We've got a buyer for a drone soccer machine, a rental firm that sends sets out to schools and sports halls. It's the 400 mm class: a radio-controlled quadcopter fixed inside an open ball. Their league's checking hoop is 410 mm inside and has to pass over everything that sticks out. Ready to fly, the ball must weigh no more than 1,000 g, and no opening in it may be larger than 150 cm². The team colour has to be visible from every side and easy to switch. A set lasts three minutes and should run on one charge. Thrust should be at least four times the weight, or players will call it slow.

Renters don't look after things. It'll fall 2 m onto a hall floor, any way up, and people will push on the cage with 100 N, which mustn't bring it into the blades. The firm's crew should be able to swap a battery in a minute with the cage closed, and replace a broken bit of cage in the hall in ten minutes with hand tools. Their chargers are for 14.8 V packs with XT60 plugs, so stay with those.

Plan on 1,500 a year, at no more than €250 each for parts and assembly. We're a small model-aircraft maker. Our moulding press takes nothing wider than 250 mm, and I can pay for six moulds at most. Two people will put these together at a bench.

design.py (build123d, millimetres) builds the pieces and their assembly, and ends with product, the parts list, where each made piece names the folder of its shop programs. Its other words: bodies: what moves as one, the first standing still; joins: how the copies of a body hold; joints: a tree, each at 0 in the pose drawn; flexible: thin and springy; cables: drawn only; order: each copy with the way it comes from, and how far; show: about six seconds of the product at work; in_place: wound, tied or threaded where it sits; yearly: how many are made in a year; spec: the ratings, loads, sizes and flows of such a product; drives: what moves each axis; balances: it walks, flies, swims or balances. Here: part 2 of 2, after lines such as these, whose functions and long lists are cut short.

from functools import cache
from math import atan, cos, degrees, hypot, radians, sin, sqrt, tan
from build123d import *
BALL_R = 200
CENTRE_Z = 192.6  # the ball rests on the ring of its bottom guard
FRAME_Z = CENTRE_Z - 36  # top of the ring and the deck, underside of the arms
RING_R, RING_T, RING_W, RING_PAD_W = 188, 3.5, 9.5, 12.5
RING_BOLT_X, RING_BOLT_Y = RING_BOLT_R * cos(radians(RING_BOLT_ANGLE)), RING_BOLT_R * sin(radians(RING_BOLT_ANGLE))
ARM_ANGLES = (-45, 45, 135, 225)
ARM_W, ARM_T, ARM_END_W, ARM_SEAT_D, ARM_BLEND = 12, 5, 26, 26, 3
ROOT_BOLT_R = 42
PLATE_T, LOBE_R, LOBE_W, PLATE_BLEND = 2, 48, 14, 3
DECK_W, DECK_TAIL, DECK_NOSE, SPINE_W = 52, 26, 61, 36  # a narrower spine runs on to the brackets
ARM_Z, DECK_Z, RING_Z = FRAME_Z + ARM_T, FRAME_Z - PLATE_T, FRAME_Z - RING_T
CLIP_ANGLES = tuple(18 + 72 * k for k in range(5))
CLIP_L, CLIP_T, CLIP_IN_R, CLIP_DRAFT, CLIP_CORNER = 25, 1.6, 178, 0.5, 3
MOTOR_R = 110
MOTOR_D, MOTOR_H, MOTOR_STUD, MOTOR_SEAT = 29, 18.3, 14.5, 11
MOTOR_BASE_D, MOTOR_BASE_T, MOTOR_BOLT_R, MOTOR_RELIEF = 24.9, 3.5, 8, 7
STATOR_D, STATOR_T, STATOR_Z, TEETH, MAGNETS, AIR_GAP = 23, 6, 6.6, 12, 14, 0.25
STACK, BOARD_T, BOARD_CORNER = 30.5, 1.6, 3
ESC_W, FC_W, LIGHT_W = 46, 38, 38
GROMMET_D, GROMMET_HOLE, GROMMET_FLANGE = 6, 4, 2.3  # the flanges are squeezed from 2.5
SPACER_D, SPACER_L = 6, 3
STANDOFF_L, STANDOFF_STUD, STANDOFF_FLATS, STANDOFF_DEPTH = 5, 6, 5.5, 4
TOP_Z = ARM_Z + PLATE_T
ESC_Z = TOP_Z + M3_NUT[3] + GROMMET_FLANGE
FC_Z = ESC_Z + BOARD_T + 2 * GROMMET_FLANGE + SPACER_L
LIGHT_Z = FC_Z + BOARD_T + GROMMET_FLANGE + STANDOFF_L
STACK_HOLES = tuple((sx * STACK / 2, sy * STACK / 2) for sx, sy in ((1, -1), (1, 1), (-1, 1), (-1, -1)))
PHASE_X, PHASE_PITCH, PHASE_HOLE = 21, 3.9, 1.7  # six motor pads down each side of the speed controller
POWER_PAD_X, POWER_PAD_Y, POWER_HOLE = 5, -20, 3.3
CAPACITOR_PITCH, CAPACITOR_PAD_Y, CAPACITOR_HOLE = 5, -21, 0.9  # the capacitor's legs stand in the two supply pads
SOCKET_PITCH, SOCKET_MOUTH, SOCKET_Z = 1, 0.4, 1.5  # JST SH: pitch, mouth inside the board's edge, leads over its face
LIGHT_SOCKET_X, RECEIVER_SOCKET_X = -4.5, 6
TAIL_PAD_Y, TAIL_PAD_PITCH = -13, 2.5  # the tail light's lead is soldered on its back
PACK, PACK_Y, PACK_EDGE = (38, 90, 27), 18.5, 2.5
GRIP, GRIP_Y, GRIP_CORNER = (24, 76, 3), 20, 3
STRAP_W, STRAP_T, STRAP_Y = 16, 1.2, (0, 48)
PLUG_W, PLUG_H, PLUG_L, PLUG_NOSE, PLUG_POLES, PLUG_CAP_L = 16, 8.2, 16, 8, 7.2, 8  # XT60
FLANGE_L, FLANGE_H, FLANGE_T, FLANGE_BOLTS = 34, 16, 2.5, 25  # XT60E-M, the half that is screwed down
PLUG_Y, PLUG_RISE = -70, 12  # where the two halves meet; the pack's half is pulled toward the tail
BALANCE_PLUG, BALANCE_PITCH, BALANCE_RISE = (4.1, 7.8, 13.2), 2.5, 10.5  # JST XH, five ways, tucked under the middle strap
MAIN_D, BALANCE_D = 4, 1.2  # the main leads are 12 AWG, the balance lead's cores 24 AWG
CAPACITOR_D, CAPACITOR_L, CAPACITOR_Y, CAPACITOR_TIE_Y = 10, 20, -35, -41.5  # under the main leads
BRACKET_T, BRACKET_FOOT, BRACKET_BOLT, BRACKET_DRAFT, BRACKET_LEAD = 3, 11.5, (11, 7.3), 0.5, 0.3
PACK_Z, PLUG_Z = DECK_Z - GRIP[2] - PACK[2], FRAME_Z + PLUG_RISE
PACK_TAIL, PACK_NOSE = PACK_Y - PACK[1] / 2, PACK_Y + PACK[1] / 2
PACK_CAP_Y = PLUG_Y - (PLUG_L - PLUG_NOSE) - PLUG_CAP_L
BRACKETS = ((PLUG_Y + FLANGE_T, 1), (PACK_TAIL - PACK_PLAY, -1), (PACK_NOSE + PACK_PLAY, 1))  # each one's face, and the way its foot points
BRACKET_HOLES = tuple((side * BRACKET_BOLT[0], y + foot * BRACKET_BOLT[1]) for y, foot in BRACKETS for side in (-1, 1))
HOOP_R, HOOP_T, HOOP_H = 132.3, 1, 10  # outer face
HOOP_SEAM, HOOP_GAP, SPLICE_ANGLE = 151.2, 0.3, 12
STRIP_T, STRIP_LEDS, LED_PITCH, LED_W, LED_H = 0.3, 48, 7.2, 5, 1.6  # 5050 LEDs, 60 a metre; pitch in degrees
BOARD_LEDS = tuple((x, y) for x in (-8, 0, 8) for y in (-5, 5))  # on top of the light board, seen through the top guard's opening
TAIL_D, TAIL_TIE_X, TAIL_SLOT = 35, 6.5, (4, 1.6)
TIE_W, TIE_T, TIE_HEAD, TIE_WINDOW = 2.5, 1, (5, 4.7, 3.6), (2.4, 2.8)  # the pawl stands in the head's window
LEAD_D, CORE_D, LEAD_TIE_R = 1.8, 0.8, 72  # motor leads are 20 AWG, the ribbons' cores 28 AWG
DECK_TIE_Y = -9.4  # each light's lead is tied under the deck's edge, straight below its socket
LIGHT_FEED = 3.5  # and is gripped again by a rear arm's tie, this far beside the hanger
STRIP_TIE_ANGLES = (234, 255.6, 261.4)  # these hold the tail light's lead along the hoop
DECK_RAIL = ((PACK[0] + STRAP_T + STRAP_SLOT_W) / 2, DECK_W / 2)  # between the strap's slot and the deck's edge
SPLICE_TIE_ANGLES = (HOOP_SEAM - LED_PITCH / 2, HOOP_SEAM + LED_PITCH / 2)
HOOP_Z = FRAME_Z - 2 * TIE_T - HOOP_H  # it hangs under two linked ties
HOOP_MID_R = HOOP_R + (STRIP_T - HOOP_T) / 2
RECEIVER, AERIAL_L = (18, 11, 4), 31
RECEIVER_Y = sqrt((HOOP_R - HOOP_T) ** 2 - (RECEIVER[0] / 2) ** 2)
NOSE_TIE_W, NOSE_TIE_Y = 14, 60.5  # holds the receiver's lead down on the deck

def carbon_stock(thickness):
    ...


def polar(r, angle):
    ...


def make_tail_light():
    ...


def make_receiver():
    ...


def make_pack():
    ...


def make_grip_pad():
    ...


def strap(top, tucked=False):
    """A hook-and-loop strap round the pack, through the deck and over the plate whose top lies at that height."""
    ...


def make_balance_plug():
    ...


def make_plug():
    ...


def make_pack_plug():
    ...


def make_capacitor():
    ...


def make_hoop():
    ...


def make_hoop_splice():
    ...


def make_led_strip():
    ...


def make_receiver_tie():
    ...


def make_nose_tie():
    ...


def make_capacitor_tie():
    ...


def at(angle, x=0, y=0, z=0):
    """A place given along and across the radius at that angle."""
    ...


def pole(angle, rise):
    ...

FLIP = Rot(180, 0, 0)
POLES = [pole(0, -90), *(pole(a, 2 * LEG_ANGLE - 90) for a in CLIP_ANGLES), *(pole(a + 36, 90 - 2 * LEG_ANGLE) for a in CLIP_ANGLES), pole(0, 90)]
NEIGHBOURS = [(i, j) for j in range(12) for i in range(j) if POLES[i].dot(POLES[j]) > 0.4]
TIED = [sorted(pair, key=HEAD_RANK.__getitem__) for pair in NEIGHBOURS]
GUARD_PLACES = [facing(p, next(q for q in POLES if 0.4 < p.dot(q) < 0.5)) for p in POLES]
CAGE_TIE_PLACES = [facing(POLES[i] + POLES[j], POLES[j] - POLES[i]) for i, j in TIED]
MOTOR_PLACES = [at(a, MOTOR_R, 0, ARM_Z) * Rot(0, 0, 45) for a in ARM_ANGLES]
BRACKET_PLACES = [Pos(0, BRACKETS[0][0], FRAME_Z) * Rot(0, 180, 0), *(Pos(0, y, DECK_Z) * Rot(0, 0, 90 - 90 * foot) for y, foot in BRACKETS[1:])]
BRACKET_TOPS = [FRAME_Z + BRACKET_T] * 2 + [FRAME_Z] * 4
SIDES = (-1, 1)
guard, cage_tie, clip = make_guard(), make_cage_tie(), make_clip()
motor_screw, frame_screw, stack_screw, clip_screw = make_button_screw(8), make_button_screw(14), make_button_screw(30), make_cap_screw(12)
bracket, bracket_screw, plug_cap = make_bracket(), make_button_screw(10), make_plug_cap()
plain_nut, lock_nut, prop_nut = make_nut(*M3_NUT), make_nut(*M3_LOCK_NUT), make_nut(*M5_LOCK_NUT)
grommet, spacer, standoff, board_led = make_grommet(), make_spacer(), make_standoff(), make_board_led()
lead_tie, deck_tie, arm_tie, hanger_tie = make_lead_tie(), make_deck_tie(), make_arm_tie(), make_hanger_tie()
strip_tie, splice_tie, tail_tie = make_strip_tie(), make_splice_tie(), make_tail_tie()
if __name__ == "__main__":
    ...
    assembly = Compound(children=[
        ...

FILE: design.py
        *[Pos(x, y, LIGHT_Z + BOARD_T) * board_led for x, y in BOARD_LEDS],  # Board LED
        *[Pos(x, y, z) * grommet for z in (ESC_Z, FC_Z) for x, y in STACK_HOLES],  # Grommet
        *[Pos(x, y, FC_Z - GROMMET_FLANGE - SPACER_L) * spacer for x, y in STACK_HOLES],  # Spacer
        *[Pos(x, y, LIGHT_Z) * FLIP * standoff for x, y in STACK_HOLES],  # Standoff
        *[Pos(x, y, LIGHT_Z + BOARD_T) * lock_nut for x, y in STACK_HOLES],  # Stack lock nut
        Pos(0, GRIP_Y, DECK_Z - GRIP[2]) * make_grip_pad(),  # Grip pad-1
        Pos(0, PACK_Y, PACK_Z) * make_pack(),  # Battery-1
        Pos(PACK[0] / 2, STRAP_Y[0], PACK_Z + BALANCE_RISE) * make_balance_plug(),  # Balance plug-1
        Pos(0, STRAP_Y[0], PACK_Z) * strap(TOP_Z, tucked=True),  # Middle strap-1
        Pos(0, STRAP_Y[1], PACK_Z) * strap(FRAME_Z),  # Front strap-1
        *[place * bracket for place in BRACKET_PLACES],  # Bracket
        *[Pos(x, y, z) * bracket_screw for (x, y), z in zip(BRACKET_HOLES, BRACKET_TOPS)],  # Bracket screw
        *[Pos(x, y, z - BRACKET_T - PLATE_T) * FLIP * lock_nut for (x, y), z in zip(BRACKET_HOLES, BRACKET_TOPS)],  # Bracket nut
        Pos(0, PLUG_Y, PLUG_Z) * make_plug(),  # Power plug-1
        Pos(0, PLUG_Y + PLUG_L, PLUG_Z) * plug_cap,  # Power plug cap-1
        *[Pos(s * FLANGE_BOLTS / 2, PLUG_Y, PLUG_Z) * Rot(90, 0, 0) * bracket_screw for s in SIDES],  # Plug screw
        *[Pos(s * FLANGE_BOLTS / 2, PLUG_Y + FLANGE_T + BRACKET_T, PLUG_Z) * Rot(-90, 0, 0) * lock_nut for s in SIDES],  # Plug nut
        Pos(0, PLUG_Y, PLUG_Z) * make_pack_plug(),  # Battery plug-1
        Pos(0, PACK_CAP_Y, PLUG_Z) * plug_cap,  # Battery plug cap-1
        Pos(0, CAPACITOR_Y, FRAME_Z) * make_capacitor(),  # Capacitor-1
        Pos(0, CAPACITOR_TIE_Y, FRAME_Z) * make_capacitor_tie(),  # Capacitor tie-1
        *[at(a, LEAD_TIE_R, 0, FRAME_Z) * Rot(0, 0, 90) * lead_tie for a in ARM_ANGLES],  # Lead tie
        *[Pos(s * sum(DECK_RAIL) / 2, DECK_TIE_Y, FRAME_Z) * deck_tie for s in SIDES],  # Deck tie
        at(HOOP_SEAM - 180, z=HOOP_Z) * make_hoop(),  # Hoop-1
        at(HOOP_SEAM, z=HOOP_Z) * make_hoop_splice(),  # Hoop splice-1
        at(90, z=HOOP_Z) * make_led_strip(),  # LED strip-1
        *[at(a, HOOP_R, 0, HOOP_Z) * splice_tie for a in SPLICE_TIE_ANGLES],  # Splice tie
        *[at(a, HOOP_R, 0, HOOP_Z) * strip_tie for a in STRIP_TIE_ANGLES],  # Strip tie
        *[at(a, HOOP_MID_R, 0, FRAME_Z) * Rot(0, 0, 90) * arm_tie for a in ARM_ANGLES],  # Arm tie
        *[at(a, HOOP_MID_R, 0, HOOP_Z) * hanger_tie for a in ARM_ANGLES],  # Hanger tie
        Pos(0, -HOOP_R, HOOP_Z + HOOP_H / 2) * Rot(90, 0, 0) * make_tail_light(),  # Tail light-1
        *[at(270, HOOP_R, s * TAIL_TIE_X, HOOP_Z) * tail_tie for s in SIDES],  # Tail tie
        Pos(0, RECEIVER_Y, HOOP_Z + HOOP_H / 2) * Rot(90, 0, 180) * make_receiver(),  # Receiver-1
        at(90, HOOP_R, 0, HOOP_Z) * make_receiver_tie(),  # Receiver tie-1
        Pos(0, NOSE_TIE_Y, FRAME_Z) * make_nose_tie(),  # Nose tie-1
        *[place * guard for place in GUARD_PLACES],  # Guard
        *[place * cage_tie for place in CAGE_TIE_PLACES],  # Cage tie
        *[at(a, z=FRAME_Z) * Rot(90, 0, 0) * clip for a in CLIP_ANGLES],  # Clip
        *[at(a, RING_BOLT_X, s * RING_BOLT_Y, FRAME_Z + CLIP_T) * clip_screw for a in CLIP_ANGLES for s in SIDES],  # Clip screw
        *[at(a, RING_BOLT_X, s * RING_BOLT_Y, RING_Z - CLIP_T) * FLIP * lock_nut for a in CLIP_ANGLES for s in SIDES],  # Clip nut
    ])


# ---------------------------------------------------------------- product
def copies(name, count, first=1):
    return [f"{name}-{k}" for k in range(first, first + count)]


def point(place):
    return [round(v, 3) for v in place.position]


def way(angle, rise=0):
    return [round(v, 4) for v in pole(angle, rise)]


def put(names, source, travel):
    return {"put": names, "from": list(source), "travel": travel}


def tied(names):
    return [{"put": [name], "in_place": "tied"} for name in names]


def screw(name, finish="stainless steel"):
    return {"bought": name, "finish": finish}


def light_nut(size, finish="aluminium"):
    return {"bought": f"ISO10511 {size}", "material": "aluminium 7075-T6", "finish": finish}


def guard_steps(first, last):
    """Each guard is sprung into the legs that stand, and tied to them before the next one comes. The ties are drawn tight last."""
    return [step for g in range(first, last) for step in
            (put([f"Guard-{g + 1}"], POLES[g], 40), *tied([f"Cage tie-{k}" for k, pair in enumerate(TIED, 1) if max(pair) == g]))]


def small_tie():
    return {"bought": "cable tie 2.5 x 100, nylon, 80 N", "material": "pa66", "finish": "black plastic", "grams": 0.15, "flexible": True}


def carbon(folder, thickness):
    return {"folder": folder, "material": "phenolic laminate", "stock": carbon_stock(thickness), "finish": "#1d1b1c plastic"}


def motor_part(material, finish, grams, **more):
    return {"bought": "brushless racing motor 2306, 12 teeth 14 poles, 2450 rpm/V, 16.8 V 40 A, M5 shaft", "material": material, "finish": finish, "grams": grams, **more}


def lead(d, finish, *through):
    return {"d": d, "finish": finish, "through": [["frame", [round(v, 2) for v in p], [round(v, 3) for v in heading]] for p, heading in through]}


ABOVE, BELOW = (0, 0, 1), (0, 0, -1)
CAGE_GREY = "#8a8284 plastic"
XT60_MALE = "XT60E-M flanged plug with cap, male, black, 60 A, 180 A in a burst"
XT60_FEMALE = "XT60H socket with cap, female, 60 A, 180 A in a burst"
PROPELLERS = ["Propeller CW-1", "Propeller CCW-1", "Propeller CW-2", "Propeller CCW-2"]
ROTORS = ["rear right rotor", "front right rotor", "front left rotor", "rear left rotor"]
MOTOR_PARTS = ("Motor base", "Motor lower bearing", "Motor upper bearing", "Motor stator", "Motor winding", "Motor bell", "Motor magnets")


def on_arm(angle, r, across, z, turn=0, rise=0):
    """A point of a lead that runs outward along an arm, and its heading."""
    return at(angle, r, across, z).position, pole(angle + turn, rise)


def motor_leads(angle):
    sx, sy = (1 if v > 0 else -1 for v in polar(1, angle))
    for k in range(3):
        across, lying = sx * sy * (k - 1) * LEAD_D, ARM_Z + LEAD_D / 2
        yield lead(LEAD_D, "black rubber",
                   ((sx * PHASE_X, sy * (k + 0.5) * PHASE_PITCH, ESC_Z + BOARD_T + LEAD_D / 2), (sx, 0, 0)),
                   on_arm(angle, ROOT_BOLT_R + 3, across - sx * sy * 2, TOP_Z + 4, sx * sy * 20, -8),
                   on_arm(angle, LEAD_TIE_R - 6, across, lying),
                   on_arm(angle, MOTOR_R - 18, across, lying),
                   on_arm(angle, MOTOR_R - 9.5, across, ARM_Z + STATOR_Z - 2.4, 0, 50))


def ribbon(colours, *through):
    """Cores side by side. Each place is a point, a heading, and the step from one core to the next."""
    for k, colour in enumerate(colours):
        yield lead(CORE_D, f"{colour} plastic", *[(Vector(p) + Vector(step) * (k - (len(colours) - 1) / 2), heading) for p, heading, step in through])


def level(p, heading, pitch=CORE_D):
    return p, heading, Vector(ABOVE).cross(Vector(heading)).normalized() * pitch


def light_lead(side, colours, socket_z, *end):
    """From the light board down to the deck's tie, then along the underside of a rear arm, through its two ties, to the hoop."""
    angle, rail_x, clear_x = 270 + side * 45, side * sum(DECK_RAIL) / 2, side * (DECK_W / 2 + 5)
    under_deck, under_arm, along_y = DECK_Z - CORE_D / 2, FRAME_Z - CORE_D / 2, (0, side * CORE_D, 0)
    return ribbon(colours,
                  level((side * (LIGHT_W / 2 - SOCKET_MOUTH), 0, socket_z), (side, 0, 0), SOCKET_PITCH),
                  ((clear_x, 1, FC_Z), BELOW, along_y),
                  ((clear_x, 1, FRAME_Z + 2), BELOW, along_y),
                  level((side * (DECK_W / 2 + 0.5), -1, under_deck - 0.3), (-side, -0.8, 0)),
                  level((rail_x, DECK_TIE_Y + TIE_W / 2, under_deck), (0, -1, 0)),
                  level(*on_arm(angle, ROOT_BOLT_R, side * ARM_W / 2, under_deck)),
                  *[level(*on_arm(angle, r, 0, under_arm)) for r in (LEAD_TIE_R - 5, MOTOR_R + MOTOR_BOLT_R)],
                  *[level(*on_arm(angle, r, -side * LIGHT_FEED, under_arm)) for r in (HOOP_R - 3, HOOP_R + 1)],
                  *end)


def strip_lead():
    """Turns down outside the hoop, to the pads between two LEDs."""
    angle, step = ARM_ANGLES[0], pole(ARM_ANGLES[0] + 90, 0) * CORE_D
    return light_lead(1, ("blue", "green", "red", "black", "black"), LIGHT_Z + BOARD_T + SOCKET_Z,
                      (*on_arm(angle, HOOP_R + 4.3, -LIGHT_FEED, FRAME_Z - 3.7, 0, -90), step),
                      (*on_arm(angle, HOOP_R + STRIP_T + CORE_D / 2, -LIGHT_FEED, HOOP_Z + HOOP_H / 2, 180), step))


def tail_lead():
    """Back over the hoop's edge, along its inside through the three strip ties and both tail ties, and down to the light's pads."""
    angle, inside, stacked, pad_z = ARM_ANGLES[3], HOOP_R - HOOP_T - CORE_D / 2, (0, 0, -CORE_D), HOOP_Z + HOOP_H / 2 + TAIL_PAD_Y
    return light_lead(-1, ("red", "black"), LIGHT_Z - SOCKET_Z,
                      level(*on_arm(angle, HOOP_R + 5.5, ARM_W / 2 + 2, FRAME_Z - 1, 90)),
                      level(*on_arm(angle, HOOP_R - 0.5, ARM_W + 1.5, FRAME_Z - 1, 155)),
                      *[(*on_arm(a, inside, 0, HOOP_Z + HOOP_H - CORE_D, 90), stacked) for a in STRIP_TIE_ANGLES],
                      *[((s * (TAIL_TIE_X + 2), -inside + 0.3, HOOP_Z + HOOP_H / 2), (1, 0, 0), stacked) for s in SIDES],
                      ((15, 5 - HOOP_R, HOOP_Z - 1), BELOW, (-CORE_D, 0, 0)),
                      ((5, 6 - HOOP_R, pad_z), (-1, 0, 0), (0, -CORE_D, 0)),
                      level((0, -HOOP_R, pad_z), (0, -1, 0), TAIL_PAD_PITCH))


def power_leads(side, finish):
    pole_x, leg_x, low_z = side * PLUG_POLES / 2, side * CAPACITOR_PITCH / 2, DECK_Z - PLUG_RISE - 1
    loop_r, lean = (PLUG_Z - low_z) / 2, -6
    yield lead(MAIN_D, finish, ((side * POWER_PAD_X, POWER_PAD_Y, ESC_Z + BOARD_T + MAIN_D / 2), (0, -1, 0)),
               ((pole_x, PLUG_Y + PLUG_L + PLUG_CAP_L, PLUG_Z), (0, -1, 0)))
    # The pack's lead, 105 long, turns down round the deck's tail at three diameters' radius and touches no carbon
    yield lead(MAIN_D, finish, ((pole_x, PACK_CAP_Y, PLUG_Z), (0, -1, 0)),
               ((pole_x + lean / 2, PACK_CAP_Y - loop_r - 1, PLUG_Z - loop_r), (lean / 2 / loop_r, 0, -1)),
               ((pole_x + lean, PACK_CAP_Y, low_z), (0, 1, 0)),
               ((pole_x, PACK_TAIL - BRACKET_FOOT, low_z), (0, 1, 0)),
               ((pole_x, PACK_TAIL, low_z), (0, 1, 0)))
    yield lead(1.2, finish, ((leg_x, CAPACITOR_PAD_Y, ESC_Z), BELOW),
               ((leg_x, CAPACITOR_Y + CAPACITOR_L / 2, FRAME_Z + CAPACITOR_D / 2), (0, -1, 0)))


def balance_lead():
    """From the pack's end, under the bracket, and round to the plug on its side."""
    side_x, turn_r, low_z = (PACK[0] + BALANCE_PLUG[0]) / 2, 5, PACK_Z + 7
    for k, colour in enumerate(("black", "white", "white", "white", "red"), -2):
        z = low_z + k * BALANCE_D
        yield lead(BALANCE_D, f"{colour} plastic", ((side_x - 2 * turn_r, PACK_TAIL, z), (0, -1, 0)),
                   ((side_x - turn_r, PACK_TAIL - turn_r - 1, z), (1, 0, 0)),
                   ((side_x, PACK_TAIL, z), (0, 1, 0)),
                   ((side_x, STRAP_Y[0] - BALANCE_PLUG[1] / 2, PACK_Z + BALANCE_RISE + k * BALANCE_PITCH), (0, 1, 0)))


def receiver_lead():
    """Down to the deck, over the front strap, under the nose tie and across to the hoop."""
    forward, lying = (0, 1, 0), FRAME_Z + CORE_D / 2
    return ribbon(("red", "black", "white"),
                  level((RECEIVER_SOCKET_X, FC_W / 2 - SOCKET_MOUTH, FC_Z + BOARD_T + SOCKET_Z), forward, SOCKET_PITCH),
                  level((RECEIVER_SOCKET_X, ESC_W / 2 + 7, ESC_Z), pole(90, -70)),
                  level((RECEIVER_SOCKET_X / 2, STRAP_Y[1] - STRAP_W / 4, lying + STRAP_T + 0.3), forward),
                  level((0, STRAP_Y[1] + STRAP_W / 2 - 1, lying + STRAP_T), forward),
                  level((0, NOSE_TIE_Y - TIE_W / 2, lying), forward),
                  level((0, BRACKETS[-1][0] + BRACKET_FOOT, lying + 0.3), forward),
                  level((RECEIVER_SOCKET_X, RECEIVER_Y - RECEIVER[2], HOOP_Z + HOOP_H / 2), forward))


def stack_lead(colours, x, low_y, low_z, high_z):
    """Loops, untwisted, from a socket on one board to the socket under the next."""
    step = (-SOCKET_PITCH, 0, 0)
    return ribbon(colours, ((x, low_y - SOCKET_MOUTH, low_z + BOARD_T + SOCKET_Z), (0, 1, 0), step),
                  ((x, low_y + 5, (low_z + BOARD_T + high_z) / 2), ABOVE, step),
                  ((x, FC_W / 2 - SOCKET_MOUTH, high_z - SOCKET_Z), (0, -1, 0), step))


# Rails
#   VBAT, 14.8 V (16.8 V full), 12 A in the hover: pack, 12 AWG pair, XT60, 12 AWG pair, speed controller, with the capacitor
#     on 9 mm legs and a 17 V suppressor across its pads. The flight controller reads the shunts and holds the four motors together
#     to 60 A, or 160 A for two seconds. As on all racing packs, this rail has no fuse and the pack no cut-out.
#     The pack's five-way balance lead goes only to the charger.
#   10 V, 0.1 A: regulator on the speed controller, for its gate drivers and its own 3.3 V, whose regulator is stable on ceramics.
#   Flight branch of VBAT, 0.2 A: its own 1 A fuse on the speed controller, then one contact of the ten-way lead (each bears 1 A).
#   5 V and 3.3 V, 0.5 A together: regulators on the flight controller, fed from the flight branch.
#   Lights' branch of VBAT, 1.5 A: its own 2 A fuse on the speed controller, then two contacts of the ten-way lead and two of the
#     six-way lead. It only passes through the flight controller, so a fault in the lights puts out nothing else.
#   12 V, 1.5 A: regulator on the light board, fed from the lights' branch.
# Loads
#   Each motor, 40 A peak: one of the speed controller's four bridges (45 A in a burst), by three 20 AWG leads. The bridge also
#     brakes it and finds its position from the idle phase, so there is no brake and no encoder.
#   Throttles and the shunt's reading: ten-way lead. The gyro sits on the flight controller.
#   Receiver, 5 V: three-way lead. Loss of signal or the arming switch stops the motors; the XT60 cuts all power.
#   LED strip, 12 V 1 A: five-way lead under the rear right arm, with two contacts for its plus. Each colour, 0.33 A, returns through
#     a 0.5 A resettable fuse and its switch on the light board.
#   Six LEDs on the light board, 12 V 0.13 A: two rows of three in series, through the same fuses and switches.
#   Tail light, always white, 12 V 0.09 A: a 0.2 A resettable fuse on the light board, two-way lead under the rear left arm and along the hoop.
CABLES = [
    *[cable for angle in ARM_ANGLES for cable in motor_leads(angle)],
    *power_leads(-1, "red plastic"),
    *power_leads(1, "black rubber"),
    *balance_lead(),
    *stack_lead(("red", "red", "orange", *["white"] * 5, "black", "black"), 0, ESC_W / 2, ESC_Z, FC_Z),
    *stack_lead(("red", "red", "black", "black", "white", "white"), LIGHT_SOCKET_X, FC_W / 2, FC_Z, LIGHT_Z),
    *receiver_lead(),
    *strip_lead(),
    *tail_lead(),
]

product = {
    "name": "Caged ball drone for drone soccer",
    "yearly": 1500,
    "pieces": {
        "Guard": {"folder": "guard", "material": "PA6-GF30", "finish": CAGE_GREY},  # an impact-modified grade, 10% at break in room air
        "Bracket": {"folder": "bracket", "material": "PA6", "finish": "black plastic"},
        "Clip": {"folder": "clip", "material": "PA6", "finish": CAGE_GREY, "flexible": True},
        "Ring segment": carbon("ring_segment", RING_T),
        "Arm": carbon("arm", ARM_T),
        "Deck": carbon("deck", PLATE_T),
        "Top plate": carbon("top_plate", PLATE_T),
        "Propeller CW": {"folder": "propeller_cw", "material": "PC", "finish": "#1f3fa6 plastic"},
        "Propeller CCW": {"folder": "propeller_ccw", "material": "PC", "finish": "#1f3fa6 plastic"},
        "Hoop": {"folder": "hoop", "material": "PC", "finish": "white plastic", "flexible": True},
        "Hoop splice": {"folder": "hoop_splice", "material": "PC", "finish": "white plastic", "flexible": True},
        "Grip pad": {"folder": "grip_pad", "material": "rubber", "finish": "black rubber"},
        "Speed controller": {"folder": "speed_controller", "material": "FR4", "finish": "black plastic"},
        "Flight controller": {"folder": "flight_controller", "material": "FR4", "finish": "black plastic"},
        "Light board": {"folder": "light_board", "material": "FR4", "finish": "black plastic"},
        "Tail light": {"folder": "tail_light", "material": "FR4", "finish": "white plastic"},
        "Motor base": motor_part("aluminium 7075", "black anodised", 4.6, threads=[
            {"male": False, "d": 3, "pitch": 0.5, "from": [*polar(MOTOR_BOLT_R, 90 * k), 0], "to": [*polar(MOTOR_BOLT_R, 90 * k), MOTOR_BASE_T]} for k in range(4)]),
        "Motor lower bearing": motor_part("bearing steel", "steel", 0.9),
        "Motor upper bearing": motor_part("bearing steel", "steel", 0.9),
        "Motor stator": motor_part("silicon steel", "dark grey paint", 7.4),
        "Motor winding": motor_part("copper", "copper", 4.7),
        "Motor bell": motor_part("aluminium and steel", "#b3222e paint", 7.5, threads=[
            {"male": True, "d": 5, "pitch": 0.8, "from": [0, 0, MOTOR_H], "to": [0, 0, MOTOR_H + MOTOR_STUD]}]),
        "Motor magnets": motor_part("neodymium on steel", "nickel", 7),
        "Battery": {"bought": "lithium polymer pack 4S, 14.8 V, 1800 mAh, 100C, 90 x 38 x 27", "material": "lithium polymer", "finish": "black plastic", "grams": 195},
        "Battery plug": {"bought": XT60_FEMALE, "material": "nylon and brass", "finish": "#e0a81c plastic", "grams": 3.5},
        "Battery plug cap": {"bought": XT60_FEMALE, "material": "nylon", "finish": "black plastic", "grams": 0.7},
        "Balance plug": {"bought": "JST XH housing, five ways, on the pack's balance lead", "material": "nylon", "finish": "white plastic", "grams": 0.5},
        "Power plug": {"bought": XT60_MALE, "material": "nylon and brass", "finish": "black plastic", "grams": 4.4},
        "Power plug cap": {"bought": XT60_MALE, "material": "nylon", "finish": "black plastic", "grams": 0.7},
        "Capacitor": {"bought": "electrolytic capacitor 1000 uF 35 V, low ESR, 10 x 20", "material": "aluminium", "finish": "#3a2626 plastic", "grams": 2.8},
        "Receiver": {"bought": "radio receiver 2.4 GHz, 5 V 0.3 W, S.BUS, sleeved", "material": "FR4", "finish": "black plastic", "grams": 1.8},
        "LED strip": {"bought": "LED strip 5050 RGB, 12 V 12 W, 60 a metre, 800 x 10, self-adhesive", "material": "polyimide and copper",
                      "finish": "white plastic", "inside": "#ff3a28 plastic", "grams": 12, "flexible": True},
        "Board LED": {"bought": "RGB LED 5050, 5 x 5 x 1.6", "material": "nylon", "finish": "white plastic", "inside": "#ff3a28 plastic", "grams": 0.06},
        "Middle strap": {"bought": "hook-and-loop strap 16 x 200", "material": "fabric", "finish": "black fabric", "grams": 3, "flexible": True},
        "Front strap": {"bought": "hook-and-loop strap 16 x 180", "material": "fabric", "finish": "black fabric", "grams": 2.7, "flexible": True},
        "Grommet": {"bought": "silicone damping grommet M3, for a 4 mm hole in a 1.6 mm board", "material": "silicone", "finish": "black rubber", "grams": 0.12},
        "Spacer": {"bought": "aluminium round spacer M3 x 3, plain, outside 6", "material": "aluminium", "finish": "black anodised", "grams": 0.16},
        "Standoff": {"bought": "male-female hexagon standoff M3 x 5 + 6, 5.5 across flats, aluminium", "material": "aluminium", "finish": "black anodised", "grams": 0.39, "threads": [
            {"male": True, "d": 3, "pitch": 0.5, "from": [0, 0, -0.75], "to": [0, 0, -STANDOFF_STUD]},
            {"male": False, "d": 3, "pitch": 0.5, "from": [0, 0, STANDOFF_L], "to": [0, 0, STANDOFF_L - STANDOFF_DEPTH]}]},
        "Cage tie": {"bought": "cable tie 4.8 x 200, nylon, 220 N", "material": "pa66", "finish": "#9a9092 plastic", "grams": 1.2, "flexible": True},
        **{name: small_tie() for name in ("Lead tie", "Deck tie", "Arm tie", "Hanger tie", "Strip tie", "Splice tie", "Tail tie", "Capacitor tie", "Receiver tie", "Nose tie")},
        # Motor screws, stack nuts and standoffs are set with thread-locking compound; all other nuts are aluminium, with a nylon ring.
        "Motor screw": screw("ISO7380 M3x8", "blackened steel"),
        "Root screw": screw("ISO7380 M3x14"),
        "Ring screw": screw("ISO7380 M3x14"),
        "Stack screw": screw("ISO7380 M3x30"),
        "Clip screw": screw("ISO4762 M3x12"),
        "Bracket screw": screw("ISO7380 M3x10", "blackened steel"),
        "Plug screw": screw("ISO7380 M3x10", "blackened steel"),
        "Stack nut": screw("ISO4032 M3", "blackened steel"),
        **{name: light_nut("M3") for name in ("Root nut", "Ring nut", "Clip nut")},
        **{name: light_nut("M3", "black anodised") for name in ("Bracket nut", "Plug nut", "Stack lock nut")},
        "Propeller nut": light_nut("M5", "black anodised"),
    },
    "bodies": {"frame": ["Deck-1"],
               **{rotor: [f"Motor bell-{k}", f"Motor magnets-{k}", PROPELLERS[k - 1], f"Propeller nut-{k}"] for k, rotor in enumerate(ROTORS, 1)}},
    "joins": [
        *[[f"Cage tie-{k}", f"Guard-{g + 1}", "tie"] for k, pair in enumerate(TIED, 1) for g in pair],
        *[[f"Guard-{j + 1}", f"Guard-{i + 1}", "snap"] for i, j in NEIGHBOURS],  # the legs spring, and each tongue slides over a floor and under a roof
        *[[f"Clip-{k}", f"Guard-{k + 1}", "clamp"] for k in range(1, 6)],
        *[[f"{name}-{k}", f"Arm-{k}", "tie"] for name in ("Lead tie", "Arm tie") for k in range(1, 5)],
        *[[f"Hanger tie-{k}", other, "tie"] for k in range(1, 5) for other in (f"Arm tie-{k}", "Hoop-1")],
        *[[f"Splice tie-{k}", other, "tie"] for k in (1, 2) for other in ("Hoop-1", "Hoop splice-1")],
        *[[f"Tail tie-{k}", other, "tie"] for k in (1, 2) for other in ("Hoop-1", "Tail light-1")],
        *[[f"Strip tie-{k}", "Hoop-1", "tie"] for k in (1, 2, 3)],
        *[[f"Deck tie-{k}", "Deck-1", "tie"] for k in (1, 2)],
        *[["Receiver tie-1", other, "tie"] for other in ("Hoop-1", "Receiver-1")],
        ["Capacitor tie-1", "Capacitor-1", "tie"],
        *[["Middle strap-1", other, "tie"] for other in ("Battery-1", "Balance plug-1")],
        ["Front strap-1", "Battery-1", "tie"],
        ["LED strip-1", "Hoop-1", "glue"],
        *[[f"Board LED-{k}", "Light board-1", "glue"] for k in range(1, len(BOARD_LEDS) + 1)],  # soldered
        ["Grip pad-1", "Deck-1", "glue"],
        ["Battery plug-1", "Power plug-1", "press"],  # held by its sprung contacts, and pulled by hand
    ],
    "joints": [{"name": rotor, "type": "hinge", "on": "frame", "moves": rotor, "at": point(place), "axis": [0, 0, 1]} for rotor, place in zip(ROTORS, MOTOR_PLACES)],

    # 2450 rpm/V is 3.9 mN m an ampere: 20 A rated, 40 A peak. Each rotor hovers at about 11000 rpm and 0.03 N m, gives about 13 N
    # at 25000 rpm from a standstill, and reaches 28000 rpm in fast flight.
    "drives": [{"joint": rotor, "by": [f"Motor stator-{k}", f"Motor magnets-{k}"], "rated": 0.078, "peak": 0.155, "speed": 168000, "brake": False}
               for k, rotor in enumerate(ROTORS, 1)],
    "balances": True,
    "cables": CABLES,
    "order": [
        {"group": "frame", "steps": [
            {"put": ["Deck-1"]},
            # The stack screws stand in the deck as pilots for the arms, and the ring screws hang in the arms as pilots for the ring.
            put(copies("Stack screw", 4), BELOW, 40),
            put(copies("Arm", 4), ABOVE, 40),
            put(["Top plate-1"], ABOVE, 40),
            put(copies("Stack nut", 4), ABOVE, 40),
            put(copies("Root screw", 4), ABOVE, 25),
            put(copies("Root nut", 4), BELOW, 15),
            put(copies("Ring screw", 8), ABOVE, 25),
            *[step for k in range(1, 5) for step in
              (put([f"Ring segment-{k}"], BELOW, 20), put([f"Ring nut-{2 * k}", f"Ring nut-{2 * k % 8 + 1}"], BELOW, 15))],
            put(["Bracket-1"], ABOVE, 20),
            put(copies("Bracket screw", 6), ABOVE, 20),
            put(copies("Bracket nut", 2), BELOW, 15),
            *[step for k in (2, 3) for step in (put([f"Bracket-{k}"], BELOW, 20), put(copies("Bracket nut", 2, 2 * k - 1), BELOW, 20))],
            put(["Power plug-1", "Power plug cap-1"], ABOVE, 30),
            put(copies("Plug screw", 2), (0, -1, 0), 15),
            put(copies("Plug nut", 2), (0, 1, 0), 10),
            *[put([f"{part}-{k}" for part in MOTOR_PARTS], ABOVE, 30) for k in range(1, 5)],
            put(copies("Motor screw", 16), BELOW, 20),
            put(["Grip pad-1"], BELOW, 20),
            put(["Capacitor-1"], ABOVE, 30),
            *tied(["Capacitor tie-1"]),
            {"group": "speed controller", "steps": [{"put": ["Speed controller-1"]}, put(copies("Grommet", 4), ABOVE, 10)]},
            put(["@speed controller"], ABOVE, 40),
            put(copies("Spacer", 4), ABOVE, 30),
            {"group": "flight controller", "steps": [{"put": ["Flight controller-1"]}, put(copies("Grommet", 4, 5), ABOVE, 10)]},
            put(["@flight controller"], ABOVE, 30),
            put(copies("Standoff", 4), ABOVE, 20),
            {"group": "light board", "steps": [{"put": ["Light board-1"]}, put(copies("Board LED", len(BOARD_LEDS)), ABOVE, 10)]},
            put(["@light board"], ABOVE, 20),
            put(copies("Stack lock nut", 4), ABOVE, 15),
            {"group": "light hoop", "steps": [
                {"put": ["Hoop-1"]},
                put(["Hoop splice-1"], way(HOOP_SEAM + 180), 15),
                {"put": ["LED strip-1"], "in_place": "wound"},  # peeled and stuck on, once round
                *tied(copies("Splice tie", 2)),
                put(["Tail light-1"], (0, -1, 0), 20),
                *tied(copies("Tail tie", 2) + copies("Strip tie", 3)),
                put(["Receiver-1"], (0, -1, 0), 20),
                *tied(["Receiver tie-1"])]},
            put(["@light hoop"], BELOW, 40),
            # The lights' leads are laid from the hoop inward, drawn straight and plugged in as their ties are closed.
            *tied(copies("Arm tie", 4) + copies("Hanger tie", 4) + copies("Lead tie", 4) + copies("Deck tie", 2) + ["Nose tie-1"]),
            put(PROPELLERS, ABOVE, 25),
            put(copies("Propeller nut", 4), ABOVE, 15)]},
        {"put": ["Guard-1"]},
        *guard_steps(1, 6),
        put(["@frame"], ABOVE, 120),
        *[put([f"Clip-{k}"], way(a), 30) for k, a in enumerate(CLIP_ANGLES, 1)],
        put(copies("Clip screw", 10), ABOVE, 20),
        put(copies("Clip nut", 10), BELOW, 10),
        *guard_steps(6, 12),
        # The pack comes in through the nose guard and up between its stops; its two plugs hang on its leads and follow.
        {"put": ["Battery-1"], "path": [[0, 0, -42], [0, 260, 0]]},
        {"put": ["Balance plug-1"], "path": [[0, 0, -35], [0, 260, 0]]},
        *tied(["Middle strap-1", "Front strap-1"]),  # drawn tight and closed by hook and loop
        {"put": ["Battery plug-1", "Battery plug cap-1"], "path": [[0, -2 * PLUG_NOSE, 0], [0, 0, -75], [0, 320, 0]]},
    ],
    "show": [{"light": True, "seconds": 0.5},
             {"move": dict(zip(ROTORS, (-720, 720, -720, 720))), "seconds": 1.5},
             {"move": dict(zip(ROTORS, (-3240, 3240, -3240, 3240))), "seconds": 2.5, "steady": True},
             {"move": dict(zip(ROTORS, (-5400, 4320, -5400, 4320))), "seconds": 1.5, "steady": True}],
    "spec": {"grams": 950, "size": [2 * BALL_R, 2 * BALL_R, 2 * CENTRE_Z], "volts": 14.8,
             # A rotor's full thrust, a hand's push on the cage, a tight XT60 pulled, and the pack on its stop in a hit of 80 g.
             "loads": [{"on": "Motor base-1", "newtons": 13, "way": [0, 0, 1]}, {"on": "Guard-12", "newtons": 100, "way": [0, 0, -1]},
                       {"on": "Power plug-1", "newtons": 45, "way": [0, -1, 0]},
                       {"on": "Bracket-3", "newtons": 155, "way": [0, 1, 0], "at": [0, BRACKETS[-1][0], PACK_Z + PACK[2] - PACK_EDGE]}]},
}
